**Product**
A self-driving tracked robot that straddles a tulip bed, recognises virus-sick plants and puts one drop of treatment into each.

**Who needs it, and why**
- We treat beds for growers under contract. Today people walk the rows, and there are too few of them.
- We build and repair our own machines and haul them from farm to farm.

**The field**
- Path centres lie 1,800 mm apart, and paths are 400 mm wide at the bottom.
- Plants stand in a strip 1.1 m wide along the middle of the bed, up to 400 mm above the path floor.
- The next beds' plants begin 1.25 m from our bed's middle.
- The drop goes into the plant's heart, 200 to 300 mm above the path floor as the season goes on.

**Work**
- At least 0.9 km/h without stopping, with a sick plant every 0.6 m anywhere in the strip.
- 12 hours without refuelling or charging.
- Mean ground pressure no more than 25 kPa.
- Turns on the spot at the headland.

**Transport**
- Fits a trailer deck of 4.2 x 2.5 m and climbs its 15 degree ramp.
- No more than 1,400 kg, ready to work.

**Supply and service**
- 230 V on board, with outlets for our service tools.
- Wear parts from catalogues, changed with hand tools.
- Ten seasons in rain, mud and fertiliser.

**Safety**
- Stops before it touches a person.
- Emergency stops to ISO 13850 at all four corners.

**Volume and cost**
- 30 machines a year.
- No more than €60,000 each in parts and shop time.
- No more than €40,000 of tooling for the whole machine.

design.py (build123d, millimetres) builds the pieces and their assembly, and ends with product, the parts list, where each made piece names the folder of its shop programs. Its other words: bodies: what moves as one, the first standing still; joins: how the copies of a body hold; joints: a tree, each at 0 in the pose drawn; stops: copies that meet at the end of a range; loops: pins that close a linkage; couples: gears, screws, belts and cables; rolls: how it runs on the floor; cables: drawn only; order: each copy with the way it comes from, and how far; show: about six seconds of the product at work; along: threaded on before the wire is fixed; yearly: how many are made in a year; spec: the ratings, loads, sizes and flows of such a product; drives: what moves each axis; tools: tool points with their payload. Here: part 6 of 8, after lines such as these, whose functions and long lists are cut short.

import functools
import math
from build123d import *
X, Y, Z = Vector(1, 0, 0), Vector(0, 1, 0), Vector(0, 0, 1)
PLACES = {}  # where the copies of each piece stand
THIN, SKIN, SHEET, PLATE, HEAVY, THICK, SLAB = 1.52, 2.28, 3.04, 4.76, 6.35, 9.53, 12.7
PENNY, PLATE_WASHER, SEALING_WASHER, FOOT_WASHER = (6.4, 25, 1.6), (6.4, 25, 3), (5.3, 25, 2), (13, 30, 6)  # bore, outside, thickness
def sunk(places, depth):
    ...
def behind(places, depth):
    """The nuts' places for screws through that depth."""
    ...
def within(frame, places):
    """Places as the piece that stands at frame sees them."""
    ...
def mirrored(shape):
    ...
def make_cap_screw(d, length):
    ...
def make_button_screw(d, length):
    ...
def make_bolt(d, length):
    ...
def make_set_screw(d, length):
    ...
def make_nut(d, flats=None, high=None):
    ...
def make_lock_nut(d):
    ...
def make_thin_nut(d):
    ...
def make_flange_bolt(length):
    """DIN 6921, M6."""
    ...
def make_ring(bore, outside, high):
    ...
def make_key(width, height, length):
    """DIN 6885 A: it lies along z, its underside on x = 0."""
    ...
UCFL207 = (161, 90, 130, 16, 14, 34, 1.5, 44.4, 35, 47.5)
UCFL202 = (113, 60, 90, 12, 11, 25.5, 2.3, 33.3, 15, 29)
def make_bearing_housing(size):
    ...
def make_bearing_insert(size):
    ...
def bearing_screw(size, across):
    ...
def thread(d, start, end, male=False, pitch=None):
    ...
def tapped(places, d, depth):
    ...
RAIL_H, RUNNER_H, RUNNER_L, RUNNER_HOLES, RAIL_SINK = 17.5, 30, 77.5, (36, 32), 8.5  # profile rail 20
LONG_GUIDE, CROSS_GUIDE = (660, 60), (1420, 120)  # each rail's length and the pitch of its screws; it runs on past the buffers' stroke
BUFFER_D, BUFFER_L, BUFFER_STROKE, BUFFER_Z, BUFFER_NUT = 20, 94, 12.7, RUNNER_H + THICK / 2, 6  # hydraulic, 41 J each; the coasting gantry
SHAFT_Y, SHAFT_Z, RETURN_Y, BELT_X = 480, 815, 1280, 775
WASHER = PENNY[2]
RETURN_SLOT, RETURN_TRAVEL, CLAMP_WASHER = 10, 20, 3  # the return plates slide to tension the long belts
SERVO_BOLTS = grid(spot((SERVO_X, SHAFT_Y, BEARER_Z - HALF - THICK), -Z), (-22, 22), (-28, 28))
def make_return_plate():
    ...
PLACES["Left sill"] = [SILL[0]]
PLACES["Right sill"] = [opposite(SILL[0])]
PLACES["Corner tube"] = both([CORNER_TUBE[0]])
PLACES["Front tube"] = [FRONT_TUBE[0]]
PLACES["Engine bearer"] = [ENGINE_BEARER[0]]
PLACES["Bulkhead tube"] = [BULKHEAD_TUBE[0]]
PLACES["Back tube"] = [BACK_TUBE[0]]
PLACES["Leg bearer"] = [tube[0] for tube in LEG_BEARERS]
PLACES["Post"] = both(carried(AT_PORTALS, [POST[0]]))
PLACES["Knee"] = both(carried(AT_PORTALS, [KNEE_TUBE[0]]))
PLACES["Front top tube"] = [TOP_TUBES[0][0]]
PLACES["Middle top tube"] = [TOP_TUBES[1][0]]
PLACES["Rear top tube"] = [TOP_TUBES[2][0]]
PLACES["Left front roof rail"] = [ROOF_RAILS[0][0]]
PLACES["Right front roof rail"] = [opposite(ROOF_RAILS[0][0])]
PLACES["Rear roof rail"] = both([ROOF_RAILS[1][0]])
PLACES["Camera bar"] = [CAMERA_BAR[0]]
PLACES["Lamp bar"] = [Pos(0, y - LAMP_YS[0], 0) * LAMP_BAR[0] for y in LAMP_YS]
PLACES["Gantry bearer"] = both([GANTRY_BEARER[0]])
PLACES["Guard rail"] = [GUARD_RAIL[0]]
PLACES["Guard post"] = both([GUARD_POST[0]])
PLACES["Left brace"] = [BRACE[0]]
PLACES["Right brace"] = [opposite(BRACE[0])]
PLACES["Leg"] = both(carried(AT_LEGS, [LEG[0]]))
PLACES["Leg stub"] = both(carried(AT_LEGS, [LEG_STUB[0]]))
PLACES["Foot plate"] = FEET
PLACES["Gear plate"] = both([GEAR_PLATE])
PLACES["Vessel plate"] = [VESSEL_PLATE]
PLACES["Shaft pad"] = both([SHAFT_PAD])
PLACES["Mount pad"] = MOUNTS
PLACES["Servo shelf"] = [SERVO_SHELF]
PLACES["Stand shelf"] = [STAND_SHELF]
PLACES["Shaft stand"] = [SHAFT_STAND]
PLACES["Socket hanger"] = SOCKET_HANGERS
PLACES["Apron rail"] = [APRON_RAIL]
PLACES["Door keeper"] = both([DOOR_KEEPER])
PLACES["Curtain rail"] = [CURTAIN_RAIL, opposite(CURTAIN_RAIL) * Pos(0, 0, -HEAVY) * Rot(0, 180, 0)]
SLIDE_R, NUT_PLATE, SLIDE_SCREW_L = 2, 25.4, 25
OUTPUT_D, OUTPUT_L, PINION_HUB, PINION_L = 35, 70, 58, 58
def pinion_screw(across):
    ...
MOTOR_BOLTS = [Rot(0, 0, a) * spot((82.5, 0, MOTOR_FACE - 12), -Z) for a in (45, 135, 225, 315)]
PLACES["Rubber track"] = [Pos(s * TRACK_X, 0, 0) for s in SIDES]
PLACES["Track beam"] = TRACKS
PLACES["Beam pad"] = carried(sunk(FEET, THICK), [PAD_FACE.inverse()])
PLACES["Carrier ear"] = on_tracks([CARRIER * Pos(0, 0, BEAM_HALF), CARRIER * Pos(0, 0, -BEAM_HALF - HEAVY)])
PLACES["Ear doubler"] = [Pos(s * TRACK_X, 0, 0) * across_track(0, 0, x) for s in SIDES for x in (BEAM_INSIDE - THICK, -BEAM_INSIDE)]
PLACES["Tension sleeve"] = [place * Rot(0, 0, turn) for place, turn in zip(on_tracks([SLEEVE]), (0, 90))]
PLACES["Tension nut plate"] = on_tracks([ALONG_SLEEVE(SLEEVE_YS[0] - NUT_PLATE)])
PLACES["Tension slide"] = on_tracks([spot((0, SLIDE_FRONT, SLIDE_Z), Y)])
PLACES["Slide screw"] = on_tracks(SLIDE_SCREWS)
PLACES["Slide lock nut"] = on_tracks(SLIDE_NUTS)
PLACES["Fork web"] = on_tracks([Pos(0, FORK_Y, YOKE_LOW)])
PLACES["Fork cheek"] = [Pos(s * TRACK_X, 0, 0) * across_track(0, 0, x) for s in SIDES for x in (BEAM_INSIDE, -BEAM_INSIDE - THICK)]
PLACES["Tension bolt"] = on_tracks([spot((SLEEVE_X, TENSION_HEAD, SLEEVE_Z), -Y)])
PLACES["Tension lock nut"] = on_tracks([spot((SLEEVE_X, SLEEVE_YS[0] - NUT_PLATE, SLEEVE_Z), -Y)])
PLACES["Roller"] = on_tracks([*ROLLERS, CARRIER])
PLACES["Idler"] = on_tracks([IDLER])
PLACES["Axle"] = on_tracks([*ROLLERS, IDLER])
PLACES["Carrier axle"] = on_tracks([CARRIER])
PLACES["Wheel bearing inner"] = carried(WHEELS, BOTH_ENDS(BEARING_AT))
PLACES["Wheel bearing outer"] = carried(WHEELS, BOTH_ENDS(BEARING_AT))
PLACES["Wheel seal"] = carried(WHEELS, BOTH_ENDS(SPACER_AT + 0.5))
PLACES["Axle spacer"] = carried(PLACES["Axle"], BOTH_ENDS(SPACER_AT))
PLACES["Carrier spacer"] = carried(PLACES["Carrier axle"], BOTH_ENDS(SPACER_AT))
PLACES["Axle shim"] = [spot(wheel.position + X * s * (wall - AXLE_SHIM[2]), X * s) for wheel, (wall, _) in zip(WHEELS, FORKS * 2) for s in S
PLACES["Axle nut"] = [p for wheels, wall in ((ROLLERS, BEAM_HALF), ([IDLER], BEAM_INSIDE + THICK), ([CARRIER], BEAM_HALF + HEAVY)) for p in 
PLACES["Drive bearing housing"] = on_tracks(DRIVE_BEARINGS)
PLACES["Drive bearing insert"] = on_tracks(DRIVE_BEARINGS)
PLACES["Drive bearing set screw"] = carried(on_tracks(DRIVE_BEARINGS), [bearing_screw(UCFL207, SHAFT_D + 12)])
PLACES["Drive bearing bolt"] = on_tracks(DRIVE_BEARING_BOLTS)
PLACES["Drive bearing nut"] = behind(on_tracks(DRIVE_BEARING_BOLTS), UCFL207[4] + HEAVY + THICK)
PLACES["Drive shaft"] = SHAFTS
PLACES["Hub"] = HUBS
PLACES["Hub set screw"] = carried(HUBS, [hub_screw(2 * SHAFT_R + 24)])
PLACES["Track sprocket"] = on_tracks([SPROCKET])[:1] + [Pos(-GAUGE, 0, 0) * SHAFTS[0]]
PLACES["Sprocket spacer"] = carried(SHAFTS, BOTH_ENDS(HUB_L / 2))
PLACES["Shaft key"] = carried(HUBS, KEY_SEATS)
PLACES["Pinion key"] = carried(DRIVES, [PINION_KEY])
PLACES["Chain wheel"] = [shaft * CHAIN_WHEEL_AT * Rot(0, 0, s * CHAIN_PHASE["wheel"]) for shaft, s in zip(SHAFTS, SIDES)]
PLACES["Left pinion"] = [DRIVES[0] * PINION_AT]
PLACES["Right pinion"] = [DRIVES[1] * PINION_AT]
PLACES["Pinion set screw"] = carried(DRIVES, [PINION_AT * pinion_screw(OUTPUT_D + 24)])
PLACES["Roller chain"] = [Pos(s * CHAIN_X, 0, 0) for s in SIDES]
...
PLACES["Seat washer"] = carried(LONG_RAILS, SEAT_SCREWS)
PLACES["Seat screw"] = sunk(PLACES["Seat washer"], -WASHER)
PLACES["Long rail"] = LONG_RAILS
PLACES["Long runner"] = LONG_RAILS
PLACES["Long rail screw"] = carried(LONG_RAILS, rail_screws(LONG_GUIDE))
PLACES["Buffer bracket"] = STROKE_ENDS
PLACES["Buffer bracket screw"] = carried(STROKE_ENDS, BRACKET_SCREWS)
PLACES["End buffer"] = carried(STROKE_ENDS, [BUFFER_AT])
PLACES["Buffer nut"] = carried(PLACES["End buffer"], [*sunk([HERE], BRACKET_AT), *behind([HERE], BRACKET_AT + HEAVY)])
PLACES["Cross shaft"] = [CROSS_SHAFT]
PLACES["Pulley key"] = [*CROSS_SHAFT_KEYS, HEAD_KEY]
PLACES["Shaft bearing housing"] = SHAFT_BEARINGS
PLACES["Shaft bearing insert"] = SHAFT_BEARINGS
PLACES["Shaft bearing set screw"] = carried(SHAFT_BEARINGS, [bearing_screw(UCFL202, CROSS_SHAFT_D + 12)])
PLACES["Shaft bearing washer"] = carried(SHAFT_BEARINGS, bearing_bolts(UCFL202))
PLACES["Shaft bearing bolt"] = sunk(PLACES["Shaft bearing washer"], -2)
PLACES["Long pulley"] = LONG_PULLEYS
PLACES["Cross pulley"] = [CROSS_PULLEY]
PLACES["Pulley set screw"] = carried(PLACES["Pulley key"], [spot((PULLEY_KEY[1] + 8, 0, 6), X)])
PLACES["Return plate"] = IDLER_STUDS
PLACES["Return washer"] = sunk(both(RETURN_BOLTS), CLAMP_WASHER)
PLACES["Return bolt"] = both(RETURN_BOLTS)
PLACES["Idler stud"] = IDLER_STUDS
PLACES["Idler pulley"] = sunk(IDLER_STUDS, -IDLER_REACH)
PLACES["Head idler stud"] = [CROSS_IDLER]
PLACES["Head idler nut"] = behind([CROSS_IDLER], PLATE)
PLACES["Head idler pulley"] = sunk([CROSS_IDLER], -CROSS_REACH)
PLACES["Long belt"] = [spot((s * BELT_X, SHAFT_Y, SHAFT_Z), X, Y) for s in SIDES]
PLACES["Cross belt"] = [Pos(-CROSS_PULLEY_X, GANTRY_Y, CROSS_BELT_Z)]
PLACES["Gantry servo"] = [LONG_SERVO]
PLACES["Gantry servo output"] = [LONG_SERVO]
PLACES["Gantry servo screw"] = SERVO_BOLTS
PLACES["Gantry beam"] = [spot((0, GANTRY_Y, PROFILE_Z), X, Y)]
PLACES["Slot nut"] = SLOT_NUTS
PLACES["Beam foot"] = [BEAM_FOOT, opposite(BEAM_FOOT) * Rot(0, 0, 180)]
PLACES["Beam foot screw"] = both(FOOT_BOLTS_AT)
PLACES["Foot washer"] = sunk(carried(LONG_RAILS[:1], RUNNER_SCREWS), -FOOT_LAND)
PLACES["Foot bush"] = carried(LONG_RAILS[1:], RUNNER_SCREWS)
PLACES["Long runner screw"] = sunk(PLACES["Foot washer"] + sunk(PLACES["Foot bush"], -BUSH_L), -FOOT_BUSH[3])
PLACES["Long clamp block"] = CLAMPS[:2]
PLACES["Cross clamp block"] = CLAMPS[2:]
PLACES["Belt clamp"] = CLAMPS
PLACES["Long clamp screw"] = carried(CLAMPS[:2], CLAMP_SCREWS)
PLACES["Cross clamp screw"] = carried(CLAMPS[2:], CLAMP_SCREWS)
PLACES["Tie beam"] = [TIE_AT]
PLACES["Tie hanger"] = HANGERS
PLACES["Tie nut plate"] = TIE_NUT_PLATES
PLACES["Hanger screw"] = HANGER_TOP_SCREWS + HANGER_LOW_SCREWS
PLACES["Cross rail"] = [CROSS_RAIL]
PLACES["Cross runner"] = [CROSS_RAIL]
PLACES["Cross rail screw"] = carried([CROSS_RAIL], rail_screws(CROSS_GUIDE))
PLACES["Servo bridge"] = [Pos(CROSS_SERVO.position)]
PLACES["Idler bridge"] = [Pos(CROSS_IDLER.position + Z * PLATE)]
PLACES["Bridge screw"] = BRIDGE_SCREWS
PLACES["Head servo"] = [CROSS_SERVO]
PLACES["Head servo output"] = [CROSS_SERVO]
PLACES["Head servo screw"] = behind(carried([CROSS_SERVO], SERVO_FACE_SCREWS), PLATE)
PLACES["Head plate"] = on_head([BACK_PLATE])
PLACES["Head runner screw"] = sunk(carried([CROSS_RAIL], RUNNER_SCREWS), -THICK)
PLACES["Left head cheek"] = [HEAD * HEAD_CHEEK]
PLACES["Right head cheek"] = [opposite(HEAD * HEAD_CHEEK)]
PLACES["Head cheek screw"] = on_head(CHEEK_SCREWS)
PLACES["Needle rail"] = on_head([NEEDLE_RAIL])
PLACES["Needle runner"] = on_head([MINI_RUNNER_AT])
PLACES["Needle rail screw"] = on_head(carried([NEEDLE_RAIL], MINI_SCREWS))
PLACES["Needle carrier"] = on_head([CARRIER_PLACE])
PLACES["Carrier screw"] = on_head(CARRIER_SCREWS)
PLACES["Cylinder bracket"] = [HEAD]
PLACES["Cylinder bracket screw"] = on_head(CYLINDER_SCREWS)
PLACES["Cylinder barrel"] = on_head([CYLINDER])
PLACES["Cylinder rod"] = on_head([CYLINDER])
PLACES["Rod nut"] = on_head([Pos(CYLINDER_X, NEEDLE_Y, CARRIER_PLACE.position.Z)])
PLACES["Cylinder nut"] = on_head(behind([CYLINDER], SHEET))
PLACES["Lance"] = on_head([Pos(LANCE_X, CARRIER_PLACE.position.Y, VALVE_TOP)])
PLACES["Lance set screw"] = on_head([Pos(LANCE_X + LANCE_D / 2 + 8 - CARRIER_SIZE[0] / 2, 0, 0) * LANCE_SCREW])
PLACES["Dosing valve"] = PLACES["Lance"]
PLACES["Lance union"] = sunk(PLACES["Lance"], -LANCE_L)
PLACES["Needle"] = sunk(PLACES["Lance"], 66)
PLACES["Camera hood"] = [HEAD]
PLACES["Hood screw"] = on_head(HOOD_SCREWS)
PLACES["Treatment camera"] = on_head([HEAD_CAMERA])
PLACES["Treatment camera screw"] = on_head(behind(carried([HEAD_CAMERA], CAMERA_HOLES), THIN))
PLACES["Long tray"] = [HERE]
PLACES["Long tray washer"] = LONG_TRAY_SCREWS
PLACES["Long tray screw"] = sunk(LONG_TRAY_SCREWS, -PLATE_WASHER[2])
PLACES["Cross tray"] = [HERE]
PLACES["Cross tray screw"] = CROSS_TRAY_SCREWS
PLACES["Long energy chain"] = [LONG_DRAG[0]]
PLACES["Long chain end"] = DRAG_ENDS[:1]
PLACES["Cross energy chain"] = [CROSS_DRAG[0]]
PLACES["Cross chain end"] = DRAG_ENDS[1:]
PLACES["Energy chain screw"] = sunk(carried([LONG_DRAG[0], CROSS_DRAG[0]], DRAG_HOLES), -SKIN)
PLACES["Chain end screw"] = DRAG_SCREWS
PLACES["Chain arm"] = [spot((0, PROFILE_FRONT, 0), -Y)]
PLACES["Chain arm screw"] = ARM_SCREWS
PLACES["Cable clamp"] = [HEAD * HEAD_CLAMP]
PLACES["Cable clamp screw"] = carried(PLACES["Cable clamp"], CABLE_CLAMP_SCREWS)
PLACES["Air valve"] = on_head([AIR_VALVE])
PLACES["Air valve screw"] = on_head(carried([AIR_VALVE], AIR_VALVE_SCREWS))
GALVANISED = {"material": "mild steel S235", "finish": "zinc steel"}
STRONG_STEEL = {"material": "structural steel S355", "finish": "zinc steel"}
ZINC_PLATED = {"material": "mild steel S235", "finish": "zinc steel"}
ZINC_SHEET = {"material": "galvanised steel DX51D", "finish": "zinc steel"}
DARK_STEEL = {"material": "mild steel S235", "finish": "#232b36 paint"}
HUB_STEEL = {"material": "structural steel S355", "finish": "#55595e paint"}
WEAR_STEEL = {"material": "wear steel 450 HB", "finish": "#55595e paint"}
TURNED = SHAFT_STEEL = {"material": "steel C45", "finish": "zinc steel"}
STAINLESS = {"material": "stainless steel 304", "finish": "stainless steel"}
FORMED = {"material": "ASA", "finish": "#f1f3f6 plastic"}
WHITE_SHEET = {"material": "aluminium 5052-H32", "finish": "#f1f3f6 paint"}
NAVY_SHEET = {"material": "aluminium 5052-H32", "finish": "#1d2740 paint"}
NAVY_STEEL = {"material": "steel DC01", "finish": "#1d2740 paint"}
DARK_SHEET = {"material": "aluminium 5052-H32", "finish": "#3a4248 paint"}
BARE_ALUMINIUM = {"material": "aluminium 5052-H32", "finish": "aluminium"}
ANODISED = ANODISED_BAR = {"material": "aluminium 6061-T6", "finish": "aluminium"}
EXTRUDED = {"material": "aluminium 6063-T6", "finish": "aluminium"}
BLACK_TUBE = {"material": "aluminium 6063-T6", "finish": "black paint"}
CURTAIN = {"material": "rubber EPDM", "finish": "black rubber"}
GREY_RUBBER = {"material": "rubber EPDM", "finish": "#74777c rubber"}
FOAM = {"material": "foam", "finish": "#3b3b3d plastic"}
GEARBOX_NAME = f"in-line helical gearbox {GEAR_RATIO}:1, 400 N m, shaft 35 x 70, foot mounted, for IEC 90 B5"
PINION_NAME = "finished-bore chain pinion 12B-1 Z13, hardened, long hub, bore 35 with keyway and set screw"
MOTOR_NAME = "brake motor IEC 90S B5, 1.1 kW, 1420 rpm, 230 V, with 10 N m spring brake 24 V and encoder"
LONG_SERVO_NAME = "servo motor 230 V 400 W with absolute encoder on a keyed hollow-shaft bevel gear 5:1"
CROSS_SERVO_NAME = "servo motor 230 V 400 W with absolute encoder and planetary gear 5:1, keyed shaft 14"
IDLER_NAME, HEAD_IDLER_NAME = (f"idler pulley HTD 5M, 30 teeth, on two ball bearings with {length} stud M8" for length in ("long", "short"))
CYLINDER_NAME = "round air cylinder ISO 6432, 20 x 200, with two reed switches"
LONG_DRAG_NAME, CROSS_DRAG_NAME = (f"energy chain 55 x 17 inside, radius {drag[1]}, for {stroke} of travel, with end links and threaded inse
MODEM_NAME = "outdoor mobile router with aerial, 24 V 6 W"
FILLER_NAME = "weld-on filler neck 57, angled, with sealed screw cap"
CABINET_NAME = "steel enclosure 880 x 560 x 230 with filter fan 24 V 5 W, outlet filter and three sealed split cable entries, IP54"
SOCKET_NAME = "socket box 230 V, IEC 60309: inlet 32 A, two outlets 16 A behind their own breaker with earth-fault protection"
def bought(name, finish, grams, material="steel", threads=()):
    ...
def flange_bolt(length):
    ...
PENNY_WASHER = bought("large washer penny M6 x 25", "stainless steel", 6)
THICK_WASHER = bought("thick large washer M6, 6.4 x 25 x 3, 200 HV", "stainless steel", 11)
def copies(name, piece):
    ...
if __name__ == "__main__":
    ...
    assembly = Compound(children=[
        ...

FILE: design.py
        *copies("Bay floor washer", make_ring(*PLATE_WASHER)),  # Bay floor washer
        *copies("Bay floor screw", make_button_screw(6, 12)),  # Bay floor screw
        *copies("Bay fan", make_bay_fan()),  # Bay fan
        *copies("Bay louvre", make_bay_louvre()),  # Bay louvre
        *copies("Bay fan screw", make_cap_screw(5, 25)),  # Bay fan screw
        *copies("Socket box", make_socket_box()),  # Socket box
        *copies("Sockets", make_sockets()),  # Sockets
        *copies("Socket box screw", make_button_screw(6, 10)),  # Socket box screw
        *copies("Trunking", make_trunking()),  # Trunking
        *copies("Trunking screw", make_button_screw(4, 8)),  # Trunking screw
        *copies("Liquid vessel", make_vessel()),  # Liquid vessel
        *copies("Vessel lid", make_vessel_lid()),  # Vessel lid
        *copies("Vessel seal", make_bowl_seal(0)),  # Vessel seal
        *copies("Filter seal", make_bowl_seal(1)),  # Filter seal
        *copies("Filler seal", make_ring(*FILLER_SIZE[:2], FILLER_SEAL[0])),  # Filler seal
        *copies("Filler cap", make_filler_cap()),  # Filler cap
        *copies("Vessel lever", make_vessel_lever()),  # Vessel lever
        *copies("Lever screw", make_button_screw(4, 12)),  # Lever screw
        *copies("Vessel lid screw", make_cap_screw(5, 30)),  # Vessel lid screw
        *copies("Vessel lid nut", make_lock_nut(5)),  # Vessel lid nut
        *copies("Vessel screw", make_cap_screw(6, 16)),  # Vessel screw
        *copies("Compressor", make_compressor()),  # Compressor
        *copies("Air receiver", make_air_receiver()),  # Air receiver
        *copies("Compressor screw", make_cap_screw(6, 12)),  # Compressor screw
        *copies("Camera bracket", make_camera_bracket()),  # Camera bracket
        *copies("Camera bracket screw", make_cap_screw(5, 10)),  # Camera bracket screw
        *copies("Detection camera", make_camera()),  # Detection camera
        *copies("Camera screw", make_cap_screw(4, 10)),  # Camera screw
        *copies("Crop lamp", make_crop_lamp()),  # Crop lamp
        *copies("Crop lamp screw", make_cap_screw(5, 10)),  # Crop lamp screw
        *copies("Cabinet", make_cabinet()),  # Cabinet
        *copies("Cabinet fan", make_cabinet_vent(FAN_DEPTH)),  # Cabinet fan
        *copies("Cabinet outlet", make_cabinet_vent(14)),  # Cabinet outlet
        *copies("Cabinet entry", make_grommet(CABINET_WALL)),  # Cabinet entry
        *copies("Cabinet lid", make_cabinet_lid()),  # Cabinet lid
        *copies("Cabinet washer", make_ring(*PLATE_WASHER)),  # Cabinet washer
        *copies("Cabinet bolt", make_bolt(6, 12)),  # Cabinet bolt
        *copies("Cabinet lid screw", make_button_screw(6, 10)),  # Cabinet lid screw
        *copies("Power plate", make_mounting_plate(0)),  # Power plate
        *copies("Control plate", make_mounting_plate(1)),  # Control plate
        *copies("Mounting plate screw", make_flange_bolt(16)),  # Mounting plate screw
        *copies("Breaker", make_device("Breaker")),  # Breaker
        *copies("Contactor", make_device("Contactor")),  # Contactor
        *copies("Safety relay", make_device("Safety relay")),  # Safety relay
        *copies("Fuse block", make_device("Fuse block")),  # Fuse block
        *copies("Power supply", make_device("Power supply")),  # Power supply
        *copies("Branch breakers", make_device("Branch breakers")),  # Branch breakers
        *copies("Left inverter", make_device("Left inverter")),  # Left inverter
        *copies("Right inverter", make_device("Right inverter")),  # Right inverter
        *copies("Battery converter", make_device("Battery converter")),  # Battery converter
        *copies("Engine controller", make_device("Engine controller")),  # Engine controller
        *copies("Gantry servo drive", make_device("Gantry servo drive")),  # Gantry servo drive
        *copies("Head servo drive", make_device("Head servo drive")),  # Head servo drive
        *copies("Computer", make_device("Computer")),  # Computer
        *copies("Network switch", make_device("Network switch")),  # Network switch
        *copies("Satellite receiver", make_device("Satellite receiver")),  # Satellite receiver
        *copies("Sensor hub", make_device("Sensor hub")),  # Sensor hub
        *copies("Buffer supply", make_device("Buffer supply")),  # Buffer supply
        *copies("Device screw", make_cap_screw(4, 10)),  # Device screw
        *copies("Standoff", make_standoff()),  # Standoff
        *copies("Dosing board", make_dosing_board()),  # Dosing board
        *copies("Board screw", make_cap_screw(3, 6)),  # Board screw
        *copies("Seat shim", make_seat_shim()),  # Seat shim
        *copies("Rail seat", make_rail_seat()),  # Rail seat
        *copies("Seat washer", make_ring(6.4, 12, WASHER)),  # Seat washer
        *copies("Seat screw", make_cap_screw(6, 16)),  # Seat screw
        *copies("Long rail", make_rail(LONG_GUIDE)),  # Long rail
        *copies("Long runner", make_runner()),  # Long runner
        *copies("Long rail screw", make_cap_screw(5, 20)),  # Long rail screw
        *copies("Buffer bracket", make_buffer_bracket()),  # Buffer bracket
        *copies("Buffer bracket screw", make_cap_screw(5, 16)),  # Buffer bracket screw
        *copies("End buffer", make_buffer()),  # End buffer
        *copies("Buffer nut", make_nut(BUFFER_D, 24, BUFFER_NUT)),  # Buffer nut
        *copies("Cross shaft", make_cross_shaft()),  # Cross shaft
        *copies("Shaft bearing housing", make_bearing_housing(UCFL202)),  # Shaft bearing housing
        *copies("Shaft bearing insert", make_bearing_insert(UCFL202)),  # Shaft bearing insert
        *copies("Shaft bearing set screw", make_set_screw(5, 6)),  # Shaft bearing set screw
        *copies("Shaft bearing washer", make_ring(10.5, 20, 2)),  # Shaft bearing washer
        *copies("Shaft bearing bolt", make_bolt(10, 25)),  # Shaft bearing bolt
        *copies("Long pulley", make_pulley(CROSS_SHAFT_D)),  # Long pulley
        *copies("Cross pulley", make_pulley(14)),  # Cross pulley
        *copies("Pulley key", make_key(*PULLEY_KEY[:2], PULLEY_KEY_L)),  # Pulley key
        *copies("Pulley set screw", make_set_screw(5, 8)),  # Pulley set screw
        *copies("Return plate", make_return_plate()),  # Return plate
        *copies("Return washer", make_ring(6.4, 17, CLAMP_WASHER)),  # Return washer
        *copies("Return bolt", make_bolt(6, 20)),  # Return bolt
        *copies("Idler stud", make_idler_stud(IDLER_REACH, 9)),  # Idler stud
        *copies("Idler pulley", make_pulley(15.1, False)),  # Idler pulley
        *copies("Head idler stud", make_idler_stud(CROSS_REACH, 16)),  # Head idler stud
        *copies("Head idler nut", make_lock_nut(8)),  # Head idler nut
        *copies("Head idler pulley", make_pulley(15.1, False)),  # Head idler pulley
        *copies("Long belt", make_timing_belt(RETURN_Y - SHAFT_Y)),  # Long belt
        *copies("Cross belt", make_timing_belt(2 * CROSS_PULLEY_X)),  # Cross belt
        *copies("Gantry servo", make_long_servo()),  # Gantry servo
        *copies("Gantry servo output", make_long_servo_output()),  # Gantry servo output
        *copies("Gantry servo screw", make_cap_screw(6, 20)),  # Gantry servo screw
        *copies("Gantry beam", make_gantry_beam()),  # Gantry beam
        *copies("Slot nut", make_slot_nut()),  # Slot nut
        *copies("Beam foot", make_beam_foot()),  # Beam foot
        *copies("Beam foot screw", make_cap_screw(5, 20)),  # Beam foot screw
        *copies("Foot washer", make_ring(FOOT_BUSH[0], *FOOT_BUSH[2:])),  # Foot washer
        *copies("Foot bush", make_foot_bush()),  # Foot bush
        *copies("Long runner screw", make_cap_screw(5, 18)),  # Long runner screw
        *copies("Long clamp block", make_clamp_block(FOOT_LOW - LONG_CLAMP.position.Z)),  # Long clamp block
        *copies("Cross clamp block", make_clamp_block(PROFILE_BACK + RUNNER_H - CROSS_CLAMP.position.Y)),  # Cross clamp block
        *copies("Belt clamp", make_clamp_plate()),  # Belt clamp
        *copies("Long clamp screw", make_cap_screw(5, 45)),  # Long clamp screw
        *copies("Cross clamp screw", make_cap_screw(5, 60)),  # Cross clamp screw
        *copies("Tie beam", make_tie_beam()),  # Tie beam
        *copies("Tie hanger", make_hanger()),  # Tie hanger
        *copies("Tie nut plate", make_tie_nut_plate()),  # Tie nut plate
        *copies("Hanger screw", make_cap_screw(5, 16)),  # Hanger screw
        *copies("Cross rail", make_rail(CROSS_GUIDE)),  # Cross rail
        *copies("Cross runner", make_runner()),  # Cross runner
        *copies("Cross rail screw", make_cap_screw(5, 20)),  # Cross rail screw
        *copies("Servo bridge", make_servo_bridge()),  # Servo bridge
        *copies("Idler bridge", make_idler_bridge()),  # Idler bridge
        *copies("Bridge screw", make_cap_screw(5, 16)),  # Bridge screw
        *copies("Head servo", make_cross_servo()),  # Head servo
        *copies("Head servo output", make_cross_servo_output()),  # Head servo output
        *copies("Head servo screw", make_cap_screw(5, 12)),  # Head servo screw
        *copies("Head plate", make_head_plate()),  # Head plate
        *copies("Head runner screw", make_cap_screw(5, 16)),  # Head runner screw
        *copies("Left head cheek", make_head_cheek()),  # Left head cheek
        *copies("Right head cheek", mirrored(make_head_cheek())),  # Right head cheek
        *copies("Head cheek screw", make_cap_screw(4, 16)),  # Head cheek screw
        *copies("Needle rail", make_mini_rail()),  # Needle rail
        *copies("Needle runner", make_mini_runner()),  # Needle runner
        *copies("Needle rail screw", make_cap_screw(3, 10)),  # Needle rail screw
        *copies("Needle carrier", make_needle_carrier()),  # Needle carrier
        *copies("Carrier screw", make_cap_screw(3, 10)),  # Carrier screw
        *copies("Cylinder bracket", make_cylinder_bracket()),  # Cylinder bracket
        *copies("Cylinder bracket screw", make_cap_screw(5, 12)),  # Cylinder bracket screw
        *copies("Cylinder barrel", make_cylinder_barrel()),  # Cylinder barrel
        *copies("Cylinder rod", make_cylinder_rod()),  # Cylinder rod
        *copies("Rod nut", make_thin_nut(8)),  # Rod nut
        *copies("Cylinder nut", make_nut(22, 27, 8)),  # Cylinder nut
        *copies("Lance", make_lance()),  # Lance
        *copies("Lance union", make_lance_union()),  # Lance union
        *copies("Lance set screw", make_set_screw(5, 8)),  # Lance set screw
        *copies("Dosing valve", make_dosing_valve()),  # Dosing valve
        *copies("Needle", make_needle()),  # Needle
        *copies("Camera hood", make_hood()),  # Camera hood
        *copies("Hood screw", make_button_screw(4, 8)),  # Hood screw
        *copies("Treatment camera", make_camera()),  # Treatment camera
        *copies("Treatment camera screw", make_cap_screw(4, 8)),  # Treatment camera screw
        *copies("Long tray", make_long_tray()),  # Long tray
        *copies("Long tray washer", make_ring(*PLATE_WASHER)),  # Long tray washer
        *copies("Long tray screw", make_button_screw(6, 12)),  # Long tray screw
        *copies("Cross tray", make_cross_tray()),  # Cross tray
        *copies("Cross tray screw", make_button_screw(5, 12)),  # Cross tray screw
        *copies("Long energy chain", make_energy_chain(LONG_DRAG)),  # Long energy chain
        *copies("Long chain end", make_chain_end()),  # Long chain end
        *copies("Cross energy chain", make_energy_chain(CROSS_DRAG)),  # Cross energy chain
        *copies("Cross chain end", make_chain_end()),  # Cross chain end
        *copies("Energy chain screw", make_button_screw(4, 6)),  # Energy chain screw
        *copies("Chain end screw", make_cap_screw(4, 20)),  # Chain end screw
        *copies("Chain arm", make_chain_arm()),  # Chain arm
        *copies("Chain arm screw", make_cap_screw(5, 20)),  # Chain arm screw
        *copies("Cable clamp", make_cable_clamp()),  # Cable clamp
        *copies("Cable clamp screw", make_cap_screw(4, 30)),  # Cable clamp screw
        *copies("Air valve", make_air_valve()),  # Air valve
        *copies("Air valve screw", make_cap_screw(4, 25)),  # Air valve screw
    ])

PIECES = {
    "Left sill": {"folder": "left_sill", **GALVANISED},
    "Right sill": {"folder": "right_sill", **GALVANISED},
    "Corner tube": {"folder": "corner_tube", **GALVANISED},
    "Front tube": {"folder": "front_tube", **GALVANISED},
    "Engine bearer": {"folder": "engine_bearer", **GALVANISED},
    "Bulkhead tube": {"folder": "bulkhead_tube", **GALVANISED},
    "Back tube": {"folder": "back_tube", **GALVANISED},
    "Leg bearer": {"folder": "leg_bearer", **GALVANISED},
    "Post": {"folder": "post", **GALVANISED},
    "Knee": {"folder": "knee", **GALVANISED},
    "Front top tube": {"folder": "front_top_tube", **GALVANISED},
    "Middle top tube": {"folder": "middle_top_tube", **GALVANISED},
    "Rear top tube": {"folder": "rear_top_tube", **GALVANISED},
    "Left front roof rail": {"folder": "left_front_roof_rail", **GALVANISED},
    "Right front roof rail": {"folder": "right_front_roof_rail", **GALVANISED},
    "Rear roof rail": {"folder": "rear_roof_rail", **GALVANISED},
    "Camera bar": {"folder": "camera_bar", **GALVANISED},
    "Lamp bar": {"folder": "lamp_bar", **GALVANISED},
    "Gantry bearer": {"folder": "gantry_bearer", **GALVANISED},
    "Guard rail": {"folder": "guard_rail", **GALVANISED},
    "Guard post": {"folder": "guard_post", **GALVANISED},
    "Left brace": {"folder": "left_brace", **GALVANISED},
    "Right brace": {"folder": "right_brace", **GALVANISED},
    "Leg": {"folder": "leg", **GALVANISED},
    "Leg stub": {"folder": "leg_stub", **GALVANISED},
    "Foot plate": {"folder": "foot_plate", **GALVANISED},
    "Gear plate": {"folder": "gear_plate", **GALVANISED},
    "Vessel plate": {"folder": "vessel_plate", **GALVANISED},
    "Shaft pad": {"folder": "shaft_pad", **GALVANISED},
    "Mount pad": {"folder": "mount_pad", **GALVANISED},
    "Servo shelf": {"folder": "servo_shelf", **GALVANISED},
    "Stand shelf": {"folder": "stand_shelf", **GALVANISED},
    "Shaft stand": {"folder": "shaft_stand", **GALVANISED},
    "Socket hanger": {"folder": "socket_hanger", **GALVANISED},
    "Apron rail": {"folder": "apron_rail", **GALVANISED},
    "Curtain rail": {"folder": "curtain_rail", **GALVANISED},
    "Door keeper": {"folder": "door_keeper", **GALVANISED},
    "Rubber track": bought("rubber track 230 x 48 x 64, steel links and cords", "black rubber", 46000, "rubber"),
    "Track beam": {"folder": "track_beam", **GALVANISED},
    "Beam pad": {"folder": "beam_pad", **GALVANISED},
    "Ear doubler": {"folder": "ear_doubler", **GALVANISED},
    "Carrier ear": {"folder": "carrier_ear", **GALVANISED},
    "Tension sleeve": {"folder": "tension_sleeve", **GALVANISED},
    "Tension nut plate": {"folder": "tension_nut_plate", **{**GALVANISED, "threads": [thread(20, (0, 0, 0), (0, 0, NUT_PLATE))]}},
    "Tension slide": {"folder": "tension_slide", **STRONG_STEEL},
    "Fork web": {"folder": "fork_web", **STRONG_STEEL},
    "Fork cheek": {"folder": "fork_cheek", **STRONG_STEEL},
    "Tension bolt": {"bought": "ISO4017 M20x130"},
    "Tension lock nut": {"bought": "ISO4032 M20"},
    "Slide screw": {"bought": "ISO4017 M8x25"},
    "Slide lock nut": {"bought": "ISO4032 M8"},
    "Roller": {"folder": "roller", **TURNED},
    "Idler": {"folder": "idler", **TURNED},
    "Axle": {"folder": "axle", **TURNED},
    "Carrier axle": {"folder": "carrier_axle", **TURNED},
    "Wheel bearing inner": {"bought": "BEARING 6204"},
    "Wheel bearing outer": {"bought": "BEARING 6204"},
    "Wheel seal": bought("radial shaft seal DIN 3760 AS 28 x 47 x 7, with dust lip", "black rubber", 14, "rubber NBR"),
    "Axle spacer": {"folder": "axle_spacer", **TURNED},
    "Carrier spacer": {"folder": "carrier_spacer", **TURNED},
    "Axle shim": bought("laminated shim washer 16 x 28 x 2, stainless, peeled to suit", "stainless steel", 3, "stainless steel 304"),
    "Axle nut": {"bought": "ISO7040 M16"},
    "Drive bearing housing": bought("two-bolt flange bearing UCFL207 with triple-lip seals", "grey paint", 1000, "cast iron"),
    "Drive bearing insert": bought("two-bolt flange bearing UCFL207 with triple-lip seals", "bright steel", 260, "bearing steel 100Cr6", tapped([bearing_screw(UCFL207, UCFL207[9])], 5, 6.2)),
    "Drive bearing set screw": {"bought": "ISO4026 M5x6"},
    "Drive bearing bolt": {"bought": "ISO4017 M14x50"},
    "Drive bearing nut": {"bought": "ISO7040 M14"},
    "Drive shaft": {"folder": "drive_shaft", **SHAFT_STEEL},
    "Hub": {"folder": "hub", **HUB_STEEL},
    "Hub set screw": {"bought": "ISO4026 M6x12"},
    "Track sprocket": {"folder": "track_sprocket", **WEAR_STEEL},
    "Sprocket spacer": {"folder": "sprocket_spacer", **TURNED},
    "Shaft key": bought("parallel key DIN 6885 A 10 x 8 x 63", "steel", 38, "steel C45"),
    "Pinion key": bought("parallel key DIN 6885 A 10 x 8 x 56", "steel", 34, "steel C45"),
    "Chain wheel": bought("plate sprocket 12B-1, 26 teeth, hardened, bored 60", "steel", 1350, "steel C45"),
    "Left pinion": bought(PINION_NAME, "steel", 920, "steel C45", tapped([pinion_screw(PINION_HUB)], 6, 11.5)),
    "Right pinion": bought(PINION_NAME, "steel", 920, "steel C45", tapped([pinion_screw(PINION_HUB)], 6, 11.5)),
    "Pinion set screw": {"bought": "ISO4026 M6x12"},
    "Roller chain": bought("roller chain 12B-1H, simplex, heavy plates, 40 kN, 92 pitches, with connecting link", "grey steel", 2500),
    "Gearbox": bought(GEARBOX_NAME, "grey paint", 14000, "cast iron", tapped(sunk(MOTOR_BOLTS, 12), 10, 16)),
    "Gearbox output": bought(GEARBOX_NAME, "bright steel", 2200),
    "Gearbox input": bought(GEARBOX_NAME, "bright steel", 800),
    "Motor stator": bought(MOTOR_NAME, "grey paint", 10500, "aluminium"),
    "Motor rotor": bought(MOTOR_NAME, "bright steel", 4000),
    "Motor brake": bought(MOTOR_NAME, "zinc steel", 3200),
    "Motor encoder": bought(MOTOR_NAME, "black plastic", 300, "aluminium"),
    "Motor cowl": bought(MOTOR_NAME, "#3d5566 paint", 600),
    "Motor bolt": {"bought": "ISO4017 M10x25"},
    "Gear stud": {"bought": "ROD M12x100"},
    "Gear stud nut": {"bought": "ISO4032 M12"},
    "Gear lower nut": {"bought": "ISO4032 M12"},
    "Gear upper nut": {"bought": "ISO7040 M12"},
    "Foot plate washer": bought("heavy washer DIN 7349 M12, 13 x 30 x 6", "zinc steel", 27),
    "Foot bolt": {"bought": "ISO4017 M12x30"},
    "Nose cap": {"folder": "nose_cap", **FORMED},
    "Left cheek": {"folder": "left_cheek", **FORMED},
    "Right cheek": {"folder": "right_cheek", **FORMED},
    "Left rear cover": {"folder": "left_rear_cover", **FORMED},
    "Right rear cover": {"folder": "right_rear_cover", **FORMED},
    "Seam strip": {"folder": "seam_strip", **FORMED},
    "Cap bracket": {"folder": "cap_bracket", **ZINC_PLATED},
    "Cheek bracket": {"folder": "cheek_bracket", **ZINC_PLATED},
    "Front cover bracket": {"folder": "front_cover_bracket", **ZINC_PLATED},
    "Rear cover bracket": {"folder": "rear_cover_bracket", **ZINC_PLATED},
    "Nose bolt": flange_bolt(12),
    "Cover bolt": flange_bolt(12),
    "Hatch": {"folder": "hatch", **NAVY_SHEET},
    "Hatch seal": bought("self-adhesive EPDM foam strip 10 x 4", "black rubber", 15, "foam"),
    "Hatch foam": {"folder": "hatch_foam", **FOAM},
    "Left door": {"folder": "left_door", **WHITE_SHEET},
    "Right door": {"folder": "right_door", **WHITE_SHEET},
    "Back door": {"folder": "back_door", **DARK_SHEET},
    "Front roof": {"folder": "front_roof", **NAVY_STEEL},
    "Middle roof": {"folder": "middle_roof", **NAVY_STEEL},
    "Rear roof": {"folder": "rear_roof", **NAVY_STEEL},
    "Roof washer": bought("sealing washer M5 x 25, stainless with bonded EPDM, painted", "#1d2740 paint", 5),
    "Roof screw": {"bought": "ISO7380 M5x12"},
    "Roof grommet": bought("rubber grommet for a hole of 12.5 and a cable of 6", "black rubber", 1, "rubber EPDM"),
    "Roof seal": bought("self-adhesive EPDM T-profile 30 x 4.5, 1642 long", "#1d2740 rubber", 110, "rubber EPDM"),
    "Eave seal": bought("self-adhesive EPDM lip profile 17 x 22 x 2, 1215 long", "black rubber", 105, "rubber EPDM"),
    "Hinge fixed leaf": bought("butt hinge 70 x 96, stainless, black", "black paint", 110),
    "Hinge free leaf": bought("butt hinge 70 x 96, stainless, black", "black paint", 85),
    "Hinge packer": {"folder": "hinge_packer", **BARE_ALUMINIUM},
    "Hinge screw": {"bought": "ISO7380 M5x16"},
    "Leaf screw": {"bought": "ISO7380 M5x12"},
    "Leaf nut": {"bought": "ISO7040 M5"},
    "Latch dish": bought("flush T-handle latch 122 x 114, quarter turn, with lock and adjustable grip", "black paint", 330, "zinc"),
    "Latch handle": bought("flush T-handle latch 122 x 114, quarter turn, with lock and adjustable grip", "black paint", 160),
    "Latch screw": {"bought": "ISO7380 M4x12"},
    "Latch nut": {"bought": "ISO10511 M4"},
    "Hatch keeper": {"folder": "hatch_keeper", **ZINC_PLATED},
    "Back keeper": {"folder": "back_keeper", **GALVANISED},
    "Door switch": bought("inductive safety switch 40 x 26 x 12, two channels, 24 V 1 W", "yellow plastic", 40, "PBT"),
    "Door switch screw": {"bought": "ISO4762 M4x16"},
    "Hatch strut tab": {"folder": "hatch_strut_tab", **GALVANISED},
    "Door strut tab": {"folder": "door_strut_tab", **GALVANISED},
    "Hatch rib": {"folder": "hatch_rib", **NAVY_SHEET},
    "Door rib": {"folder": "door_rib", **WHITE_SHEET},
    "Back door rib": {"folder": "back_door_rib", **DARK_SHEET},
    "Hatch strut tube": bought(STRUT_NAME.format(100), "black paint", 170),
    "Hatch strut rod": bought(STRUT_NAME.format(100), "chrome", 110),
    "Door strut tube": bought(STRUT_NAME.format(170), "black paint", 170),
    "Door strut rod": bought(STRUT_NAME.format(170), "chrome", 110),
    "Strut pin": bought("shoulder screw ISO 7379 8 x 12, M6", "blackened steel", 12, "steel", [thread(6, (0, 0, 0), (0, 0, -9), True)]),
    "Bumper band": {"folder": "bumper_band", **DARK_STEEL},
    "Bumper shelf": {"folder": "bumper_shelf", **DARK_STEEL},
    "Bumper ledge": {"folder": "bumper_ledge", **DARK_STEEL},
    "Bumper pad": bought("self-adhesive pressure-sensitive safety bumper 115 x 100, switching within 10 and yielding 60, cut to 1500, two channels, 24 V", "#232b36 paint", 2700, "foam"),
    "Bumper bolt": flange_bolt(12),
    "Rear bumper": {"folder": "rear_bumper", **DARK_STEEL},
    "Rear bumper bolt": flange_bolt(12),
    "Front curtain": {"folder": "front_curtain", **CURTAIN},
    "Rear curtain": {"folder": "rear_curtain", **CURTAIN},
    "Curtain washer": PENNY_WASHER,

    "Curtain screw": {"bought": "ISO7380 M6x12"},
    "Skirt hanger": {"folder": "skirt_hanger", **ZINC_SHEET},
    "Left skirt": {"folder": "left_skirt", **GREY_RUBBER},
    "Right skirt": {"folder": "right_skirt", **GREY_RUBBER},
    "Skirt washer": PENNY_WASHER,
    "Skirt screw": {"bought": "ISO7380 M6x16"},
    "Skirt nut": {"bought": "ISO7040 M6"},
    "Left crop guard": {"folder": "left_crop_guard", **STAINLESS},
    "Right crop guard": {"folder": "right_crop_guard", **STAINLESS},
    "Guard washer": THICK_WASHER,
    "Guard screw": {"bought": "ISO7380 M6x12"},
    "Ultrasonic sensor": bought("ultrasonic sensor M18 with flange, 24 V 1 W, CAN", "black plastic", 45, "PBT", [thread(18, (0, 0, 0), (0, 0, -42), True, 1)]),
    "Sensor nut": bought("panel nut M18 x 1", "black plastic", 3, "PA6", [thread(18, (0, 0, 0), (0, 0, 5), False, 1)]),
    "Stop button": bought("emergency stop button 22 mm, head 40, 2 NC, 24 V 3 A", "#d8281e plastic", 70, "PA6", [thread(22, (0, 0, 0), (0, 0, -20), True, 1)]),
    "Stop button nut": bought("panel nut M22 x 1", "black plastic", 4, "PA6", [thread(22, (0, 0, 0), (0, 0, 6), False, 1)]),
    "Start button": bought("push button 22 mm, momentary, flush, 1 NO, 24 V", "#1f9d48 plastic", 45, "PA6", [thread(22, (0, 0, 0), (0, 0, -20), True, 1)]),
    "Key switch": bought("key switch 22 mm, off, on and momentary crank, 12 V 5 A", "black plastic", 70, "PA6", [thread(22, (0, 0, 0), (0, 0, -20), True, 1)]),
    "Start button nut": bought("panel nut M22 x 1", "black plastic", 4, "PA6", [thread(22, (0, 0, 0), (0, 0, 6), False, 1)]),
    "Light strip": bought("LED running light 255 x 30, 24 V 6 W", "#f2f5f8 plastic", 130, "PC"),
    "Light screw": {"bought": "ISO7380 M4x20"},
    "Light nut": {"bought": "ISO10511 M4"},
    "Modem": bought(MODEM_NAME, "white plastic", 450, "ASA"),
    "Modem aerial": bought(MODEM_NAME, "black plastic", 60, "ASA"),
    "Satellite aerial": bought("RTK satellite antenna, low profile, 5 V 0.2 W", "black plastic", 200, "ASA"),
    "Aerial screw": {"bought": "ISO7380 M4x12"},
    "Aerial nut": {"bought": "ISO10511 M4"},
    "Rubber mount": bought("rubber buffer 40 x 30, two studs M8", "black rubber", 90, "steel", [thread(8, (0, 0, 0), (0, 0, -MOUNT_STUD), True), thread(8, (0, 0, MOUNT_H), (0, 0, MOUNT_H + MOUNT_STUD), True)]),
    "Engine": bought(GENERATOR_NAME, "black paint", 46000, "aluminium", tapped(sunk(PIPE_BOLTS, PIPE_FLANGE), 6, 12)),
    "Valve covers": bought(GENERATOR_NAME, "aluminium", 800, "aluminium"),
    "Alternator": bought(GENERATOR_NAME, "dark grey paint", 38000),
    "Generator nut": {"bought": "ISO7040 M8"},
    "Heat duct": {"folder": "heat_duct", **STAINLESS},
    "Silencer": bought("silencer with inlet pipe, bellows and wire guard", "stainless steel", 4500, "stainless steel 304", tapped(sunk(SILENCER_BOLTS, THIN), 6, 12)),
    "Silencer bolt": {"bought": "ISO4017 M6x10"},
    "Exhaust bolt": {"bought": "ISO4017 M6x16"},
    "Duct washer": THICK_WASHER,
    "Duct bolt": {"bought": "ISO4017 M6x12"},
    "Exhaust hose": {**bought("strip-wound stainless exhaust hose 45, least bend radius 180, with clip", "stainless steel", 350, "stainless steel 304"), "flexible": True},
    "Exhaust sleeve": bought("aluminised glass-fibre lagging sleeve 46 x 66, 650 C, with clips", "aluminium", 250, "glass fabric"),
    "Exhaust plate": {"folder": "exhaust_plate", **STAINLESS},
    "Exhaust plate screw": {"bought": "ISO7380 M5x16"},
    "Exhaust plate nut": {"bought": "ISO7040 M5"},
    "Battery": bought("lead-acid battery 12 V 18 Ah", "black plastic", 5600, "ABS"),
    "Battery fuse": bought("battery-post clamp with covered fuses 12 V, 125 A and 15 A", "#c0281e plastic", 70, "PA6"),
    "Earth lug": bought("ring terminal M6, 6 mm2", "tinned copper", 2, "copper"),
    "Earth bolt": flange_bolt(12),
    "Battery tray": {"folder": "battery_tray", **STAINLESS},
    "Battery bar": {"folder": "battery_bar", **STAINLESS},
    "Battery stud": {"bought": "ROD M6x170"},
    "Tray nut": {"bought": "ISO4032 M6"},
    "Battery nut": {"bought": "ISO7040 M6"},
    "Tank shell": {"folder": "tank_shell", **STAINLESS},
    "Tank front": {"folder": "tank_front", **STAINLESS},
    "Tank back": {"folder": "tank_back", **STAINLESS},
    "Tank neck": bought(FILLER_NAME, "stainless steel", 230, "stainless steel 304"),
    "Tank cradle": {"folder": "tank_cradle", **STAINLESS},
    "Tank cap": bought(FILLER_NAME, "black plastic", 70, "acetal (POM)"),
    "Fuel tap": bought("weld-in fuel tap, 8 mm", "stainless steel", 60, "stainless steel 304"),
    "Vent socket": bought("weld-on socket M20 x 1.5, 15 long", "stainless steel", 35, "stainless steel 304", [thread(VENT_SOCKET[0], (0, 0, VENT_SOCKET[2]), (0, 0, 0), False, 1.5)]),
    "Tank vent": bought("fill-limit and roll-over vent valve for petrol, M20 x 1.5, with barb 8", "brass", 120, "brass CW617N", [thread(VENT_SOCKET[0], (0, 0, 0), (0, 0, 2 - VENT_SOCKET[2]), True, 1.5)]),
    "Tank bolt": flange_bolt(12),
    "Bulkhead": {"folder": "bulkhead", **ZINC_SHEET},
    "Bulkhead foam": {"folder": "bulkhead_foam", **FOAM},
    "Bulkhead grommet": bought("open rubber grommet for a hole of 80", "black rubber", 12, "rubber EPDM"),
    "Bulkhead washer": THICK_WASHER,
    "Bulkhead screw": {"bought": "ISO7380 M6x12"},
    "Bay floor": {"folder": "bay_floor", **BARE_ALUMINIUM},
    "Bay floor washer": THICK_WASHER,
    "Bay floor screw": {"bought": "ISO7380 M6x12"},
    "Bay fan": bought("axial fan 250 with finger guard, 230 V 120 W, 1400 m3/h", "black paint", 2100, "aluminium", tapped(behind(BAY_FAN_HOLES, 0), 5, 12)),
    "Bay louvre": bought("louvred fan grille 280 x 280", "light grey plastic", 350, "PA6"),
    "Bay fan screw": {"bought": "ISO4762 M5x25"},
    "Socket box": bought(SOCKET_NAME, "black plastic", 1500, "PC"),
    "Sockets": bought(SOCKET_NAME, "#1478d2 plastic", 450, "PA6"),
    "Socket box screw": {"bought": "ISO7380 M6x10"},
    "Trunking": bought("slotted cable duct 40 x 40 x 600 with lid", "grey plastic", 260, "PVC"),
    "Trunking screw": {"bought": "ISO7380 M4x8"},
    "Liquid vessel": bought(VESSEL_NAME, "#4a4f78 plastic", 2600, "PVC"),
    "Vessel lid": bought(VESSEL_NAME, "stainless steel", 2200, "stainless steel 304", [*tapped(sunk(LEVER_SCREWS, 6), 4, 10), thread(FILLER_SIZE[1], FILLER.position, FILLER.position - Z * (FILLER_THREAD + 4), True, 2)]),
    "Vessel seal": bought("O-ring 123 x 3, FKM", "black rubber", 5, "rubber FKM"),
    "Filter seal": bought("O-ring 61 x 3, FKM", "black rubber", 3, "rubber FKM"),
    "Filler seal": bought("flat gasket 40 x 48 x 2, FKM", "black rubber", 2, "rubber FKM"),
    "Filler cap": bought("fluted screw cap M48 x 2, 6 bar, with a pressure-relief groove", "black plastic", 45, "PP-GF30", [thread(FILLER_SIZE[1], (0, 0, -FILLER_THREAD), (0, 0, 0), False, 2)]),
    "Vessel lever": bought("lever for a tap, 95 long", "#c0281e plastic", 20, "PVC"),
    "Lever screw": {"bought": "ISO7380 M4x12"},
    "Vessel lid screw": {"bought": "ISO4762 M5x30"},
    "Vessel lid nut": {"bought": "ISO7040 M5"},
    "Vessel screw": {"bought": "ISO4762 M6x16"},
    "Compressor": bought("oil-free piston compressor with pressure switch, 230 V 200 W, 6 bar", "dark grey paint", 4200, "aluminium"),
    "Air receiver": bought("air receiver 5 l, 10 bar, with safety valve and drain", "#2b4f8a paint", 3400),
    "Compressor screw": {"bought": "ISO4762 M6x12"},
    "Camera bracket": {"folder": "camera_bracket", **BARE_ALUMINIUM},
    "Camera bracket screw": {"bought": "ISO4762 M5x10"},
    "Detection camera": bought("colour camera 5 MP, GigE with C-mount lens, 24 V 4 W", "black paint", 260, "aluminium", tapped(behind(CAMERA_HOLES, 0), 4, 8)),
    "Camera screw": {"bought": "ISO4762 M4x10"},
    "Crop lamp": bought("LED bar 490 long, 24 V 36 W", "white plastic", 900, "aluminium"),
    "Crop lamp screw": {"bought": "ISO4762 M5x10"},
    "Cabinet": bought(CABINET_NAME, "light grey paint", 14000, "steel", tapped(sunk(PANEL_SCREWS, HEAVY), 6, 11) + tapped(sunk(LID_SCREWS, CABINET_WALL), 6, 12)),
    "Cabinet fan": bought(CABINET_NAME, "light grey plastic", 300, "ABS"),
    "Cabinet outlet": bought(CABINET_NAME, "light grey plastic", 90, "ABS"),
    "Cabinet entry": bought(CABINET_NAME, "black plastic", 20, "PA6"),
    "Cabinet lid": bought("enclosure lid 880 x 560 with gasket", "light grey paint", 5800),
    "Cabinet washer": THICK_WASHER,
    "Cabinet bolt": {"bought": "ISO4017 M6x12"},
    "Cabinet lid screw": {"bought": "ISO7380 M6x10"},
    "Power plate": {"folder": "power_plate", **BARE_ALUMINIUM},
    "Control plate": {"folder": "control_plate", **BARE_ALUMINIUM},
    "Mounting plate screw": flange_bolt(16),
    "Breaker": bought(*DEVICES["Breaker"][3:], "PC"),
    "Contactor": bought(*DEVICES["Contactor"][3:], "PC"),
    "Safety relay": bought(*DEVICES["Safety relay"][3:], "PC"),
    "Fuse block": bought(*DEVICES["Fuse block"][3:], "PC"),
    "Power supply": bought(*DEVICES["Power supply"][3:], "PC"),
    "Branch breakers": bought(*DEVICES["Branch breakers"][3:], "PC"),
    "Left inverter": bought(*DEVICES["Left inverter"][3:], "PC"),
    "Right inverter": bought(*DEVICES["Right inverter"][3:], "PC"),
    "Battery converter": bought(*DEVICES["Battery converter"][3:], "PC"),
    "Engine controller": bought(*DEVICES["Engine controller"][3:], "PC"),
    "Gantry servo drive": bought(*DEVICES["Gantry servo drive"][3:], "PC"),
    "Head servo drive": bought(*DEVICES["Head servo drive"][3:], "PC"),
    "Computer": bought(*DEVICES["Computer"][3:], "PC"),
    "Network switch": bought(*DEVICES["Network switch"][3:], "PC"),
    "Satellite receiver": bought(*DEVICES["Satellite receiver"][3:], "PC"),
    "Sensor hub": bought(*DEVICES["Sensor hub"][3:], "PC"),
    "Buffer supply": bought(*DEVICES["Buffer supply"][3:], "PC"),
    "Device screw": {"bought": "ISO4762 M4x10"},
    "Standoff": bought("hexagon standoff M3 x 12, male and female", "brass", 2, "brass C360", [thread(3, (0, 0, 0), (0, 0, -6), True), thread(3, (0, 0, STANDOFF), (0, 0, STANDOFF - 7))]),
    "Dosing board": {"folder": "dosing_board", **{"material": "FR4", "finish": "green plastic"}},
    "Board screw": {"bought": "ISO4762 M3x6"},
    "Seat shim": bought("laminated stainless shim 30 x 36 x 1, peeled to suit", "stainless steel", 8, "stainless steel 304"),
    "Rail seat": {"folder": "rail_seat", **ANODISED_BAR},
    "Seat washer": {"bought": "ISO7089 M6"},
    "Seat screw": {"bought": "ISO4762 M6x16"},
    "Long rail": bought(LONG_RAIL_NAME, "ground steel", 1460),
    "Long runner": bought(LONG_RAIL_NAME, "ground steel", 300, "steel", tapped(RUNNER_SCREWS, 5, 8)),
    "Long rail screw": {"bought": "ISO4762 M5x20"},
    "Buffer bracket": {"folder": "buffer_bracket", **STRONG_STEEL},
    "Buffer bracket screw": {"bought": "ISO4762 M5x16"},
    "End buffer": bought("hydraulic shock absorber M20 x 1.5, stroke 12.7, 41 J, with button", "blackened steel", 150, "steel", [thread(BUFFER_D, (0, 0, -6 - BUFFER_STROKE), (0, 0, -BUFFER_L), True, 1.5)]),
    "Buffer nut": bought("lock nut M20 x 1.5 for a shock absorber", "blackened steel", 9, "steel", [thread(BUFFER_D, (0, 0, 0), (0, 0, BUFFER_NUT), False, 1.5)]),
    "Cross shaft": bought("keyed shafting 15 h9 with full-length keyway 5 x 3, DIN 6885, cut to 1658", "bright steel", 2120, "stainless steel 304"),
    "Shaft bearing housing": bought("oval flanged bearing unit UCFL202, shaft 15", "green paint", 380, "cast iron"),
    "Shaft bearing insert": bought("oval flanged bearing unit UCFL202, shaft 15", "bright steel", 90, "bearing steel 100Cr6", tapped([bearing_screw(UCFL202, UCFL202[9])], 5, 7)),
    "Shaft bearing set screw": {"bought": "ISO4026 M5x6"},
    "Shaft bearing washer": {"bought": "ISO7089 M10"},
    "Shaft bearing bolt": {"bought": "ISO4017 M10x25"},
    "Long pulley": bought("timing pulley HTD 5M, 30 teeth, 15 mm belt, bore 15 with keyway 5", "aluminium", 95, "aluminium", tapped([pulley_screw(33)], 5, 6.7)),
    "Cross pulley": bought("timing pulley HTD 5M, 30 teeth, 15 mm belt, bore 14 with keyway 5", "aluminium", 95, "aluminium", tapped([pulley_screw(33)], 5, 7.2)),
    "Pulley key": bought("parallel key DIN 6885 A 5 x 5 x 20", "steel", 4, "steel C45"),
    "Pulley set screw": {"bought": "ISO4026 M5x8"},
    "Return plate": {"folder": "return_plate", **ZINC_PLATED},
    "Return washer": bought("hardened clamp washer DIN 6340, 6.4 x 17 x 3", "zinc steel", 4),
    "Return bolt": {"bought": "ISO4017 M6x20"},
    "Idler stud": bought(IDLER_NAME, "zinc steel", 130, "steel", [thread(8, (0, 0, 0), (0, 0, -9), True)]),
    "Idler pulley": bought(IDLER_NAME, "aluminium", 110, "aluminium"),
    "Head idler stud": bought(HEAD_IDLER_NAME, "zinc steel", 55, "steel", [thread(8, (0, 0, 0), (0, 0, -16), True)]),
    "Head idler nut": {"bought": "ISO7040 M8"},
    "Head idler pulley": bought(HEAD_IDLER_NAME, "aluminium", 110, "aluminium"),
    "Long belt": {**bought("timing belt HTD 5M, 15 wide, open length 1750", "black rubber", 100, "rubber"), "flexible": True},
    "Cross belt": {**bought("timing belt HTD 5M, 15 wide, open length 3230", "black rubber", 185, "rubber"), "flexible": True},
    "Gantry servo": bought(LONG_SERVO_NAME, "black paint", 3300, "aluminium", tapped(within(LONG_SERVO, sunk(SERVO_BOLTS, THICK)), 6, 12)),
    "Gantry servo output": bought(LONG_SERVO_NAME, "bright steel", 330, "steel", tapped([SERVO_COLLAR], 5, 5.2)),
    "Gantry servo screw": {"bought": "ISO4762 M6x20"},
    "Gantry beam": {"folder": "gantry_beam", **EXTRUDED},
    "Slot nut": bought("slot nut M5 for slot 8", "zinc steel", 11, "steel", [thread(5, (0, 0, -1), (0, 0, -SLOT_LIP - 4))]),
    "Beam foot": {"folder": "beam_foot", **ANODISED},
    "Beam foot screw": {"bought": "ISO4762 M5x20"},
    "Foot washer": bought("heavy washer DIN 7349 M5, 5.3 x 15 x 2", "zinc steel", 2.4),
    "Foot bush": bought("flanged spacer bush 5.3 x 8 x 9 within 0.03, flange 15 x 2", "bright steel", 4.5, "stainless steel 303"),
    "Long runner screw": {"bought": "ISO4762 M5x18"},
    "Long clamp block": {"folder": "long_clamp_block", **ANODISED_BAR},
    "Cross clamp block": {"folder": "cross_clamp_block", **ANODISED_BAR},
    "Belt clamp": bought("belt clamp plate HTD 5M, 15 wide, 76 long", "aluminium", 60, "aluminium"),
    "Long clamp screw": {"bought": "ISO4762 M5x45"},
    "Cross clamp screw": {"bought": "ISO4762 M5x60"},
    "Tie beam": {"folder": "tie_beam", **BLACK_TUBE},
    "Tie hanger": {"folder": "tie_hanger", **ANODISED},
    "Tie nut plate": {"folder": "tie_nut_plate", **ZINC_PLATED},
    "Hanger screw": {"bought": "ISO4762 M5x16"},
    "Cross rail": bought(CROSS_RAIL_NAME, "ground steel", 3140),
    "Cross runner": bought(CROSS_RAIL_NAME, "ground steel", 300, "steel", tapped(RUNNER_SCREWS, 5, 8)),
    "Cross rail screw": {"bought": "ISO4762 M5x20"},
    "Servo bridge": {"folder": "servo_bridge", **ZINC_PLATED},
    "Idler bridge": {"folder": "idler_bridge", **ZINC_PLATED},
    "Bridge screw": {"bought": "ISO4762 M5x16"},
    "Head servo": bought(CROSS_SERVO_NAME, "black paint", 2400, "aluminium", tapped(behind(SERVO_FACE_SCREWS, 0), 5, 10)),
    "Head servo output": bought(CROSS_SERVO_NAME, "bright steel", 80),
    "Head servo screw": {"bought": "ISO4762 M5x12"},
    "Head plate": {"folder": "head_plate", **ANODISED},
    "Head runner screw": {"bought": "ISO4762 M5x16"},
    "Left head cheek": {"folder": "left_head_cheek", **ANODISED},
    "Right head cheek": {"folder": "right_head_cheek", **ANODISED},
    "Head cheek screw": {"bought": "ISO4762 M4x16"},
    "Needle rail": bought(MINI_NAME, "ground steel", 155),
    "Needle runner": bought(MINI_NAME, "ground steel", 34, "steel", tapped(MINI_RUNNER_SCREWS, 3, 4.5)),
    "Needle rail screw": {"bought": "ISO4762 M3x10"},
    "Needle carrier": {"folder": "needle_carrier", **ANODISED_BAR},
    "Carrier screw": {"bought": "ISO4762 M3x10"},
    "Cylinder bracket": {"folder": "cylinder_bracket", **STAINLESS},
    "Cylinder bracket screw": {"bought": "ISO4762 M5x12"},
    "Cylinder barrel": bought(CYLINDER_NAME, "stainless steel", 260, "stainless steel 304", [thread(22, (0, 0, 0), (0, 0, -20), True, 1.5)]),
    "Cylinder rod": bought(CYLINDER_NAME, "chrome", 130, "steel", [thread(8, (0, 0, CARRIER_AT - CYLINDER.position.Z), (0, 0, CARRIER_AT + 20 - CYLINDER.position.Z), True)]),
    "Rod nut": {"bought": "ISO4035 M8"},
    "Cylinder nut": bought("panel nut M22 x 1.5", "zinc steel", 18, "steel", [thread(22, (0, 0, 0), (0, 0, 8), False, 1.5)]),
    "Lance": {"folder": "lance", **STAINLESS},
    "Lance union": bought("compression reducing union 3/8 in to 6 mm, 10 bar", "stainless steel", 30, "stainless steel 316"),
    "Lance set screw": {"bought": "ISO4026 M5x8"},
    "Dosing valve": bought("solenoid micro-dosing valve with check valve, 24 V 2 W", "black plastic", 70, "stainless steel 316", [thread(6, (0, 0, -66), (0, 0, -58))]),
    "Needle": bought("dispensing needle 2.1 x 80, M6 hub", "stainless steel", 6, "stainless steel 316", [thread(6, (0, 0, 0), (0, 0, 6), True)]),
    "Camera hood": {"folder": "camera_hood", **BARE_ALUMINIUM},
    "Hood screw": {"bought": "ISO7380 M4x8"},
    "Treatment camera": bought("colour camera 5 MP, GigE with C-mount lens, 24 V 4 W", "black paint", 260, "aluminium", tapped(behind(CAMERA_HOLES, 0), 4, 8)),
    "Treatment camera screw": {"bought": "ISO4762 M4x8"},
    "Long tray": {"folder": "long_tray", **BARE_ALUMINIUM},
    "Long tray washer": THICK_WASHER,
    "Long tray screw": {"bought": "ISO7380 M6x12"},
    "Cross tray": {"folder": "cross_tray", **BARE_ALUMINIUM},
    "Cross tray screw": {"bought": "ISO7380 M5x12"},
    "Long energy chain": bought(LONG_DRAG_NAME, "black plastic", 330, "PA6", tapped(DRAG_HOLES, 4, DRAG_WALL)),
    "Long chain end": bought(LONG_DRAG_NAME, "black plastic", 50, "PA6", tapped(DRAG_FACE_HOLES + DRAG_SIDE_HOLES, 4, 12)),
    "Cross energy chain": bought(CROSS_DRAG_NAME, "black plastic", 540, "PA6", tapped(DRAG_HOLES, 4, DRAG_WALL)),
    "Cross chain end": bought(CROSS_DRAG_NAME, "black plastic", 50, "PA6", tapped(DRAG_FACE_HOLES + DRAG_SIDE_HOLES, 4, 12)),
    "Energy chain screw": {"bought": "ISO7380 M4x6"},
    "Chain end screw": {"bought": "ISO4762 M4x20"},
    "Chain arm": {"folder": "chain_arm", **ANODISED},
    "Chain arm screw": {"bought": "ISO4762 M5x20"},
    "Cable clamp": bought("split strain-relief clamp for six cables of 4 to 6", "black plastic", 20, "PA6"),
    "Cable clamp screw": {"bought": "ISO4762 M4x30"},
    "Air valve": bought("solenoid valve 5/2, G1/8, 24 V 3 W, spring return, with exhaust throttles", "aluminium", 130, "aluminium"),
    "Air valve screw": {"bought": "ISO4762 M4x25"},
}

# ================================================================ How it moves, holds together and goes together
def every(*pieces):
    return [f"{piece}-{k + 1}" for piece in pieces for k in range(len(PLACES[piece]))]


def some(piece, *numbers):
    return [f"{piece}-{k}" for k in numbers]


def share(k, parts, *pieces):
    """The k-th of so many equal shares of each piece's copies: share(0, 2, ...) is the left side's."""
    return [name for piece in pieces for name in every(piece)[k * len(PLACES[piece]) // parts:(k + 1) * len(PLACES[piece]) // parts]]


def place_of(copy):
    piece, number = copy.rsplit("-", 1)
    return PLACES[piece][int(number) - 1]


def xyz(v):
    return [round(c, 6) + 0.0 for c in Vector(v)]


def hinge(name, on, place, axis=None, **more):
    return {"name": name, "type": "hinge", "on": on, "moves": name, "at": xyz(place.position), "axis": xyz(axis or Plane(place).z_dir), **more}
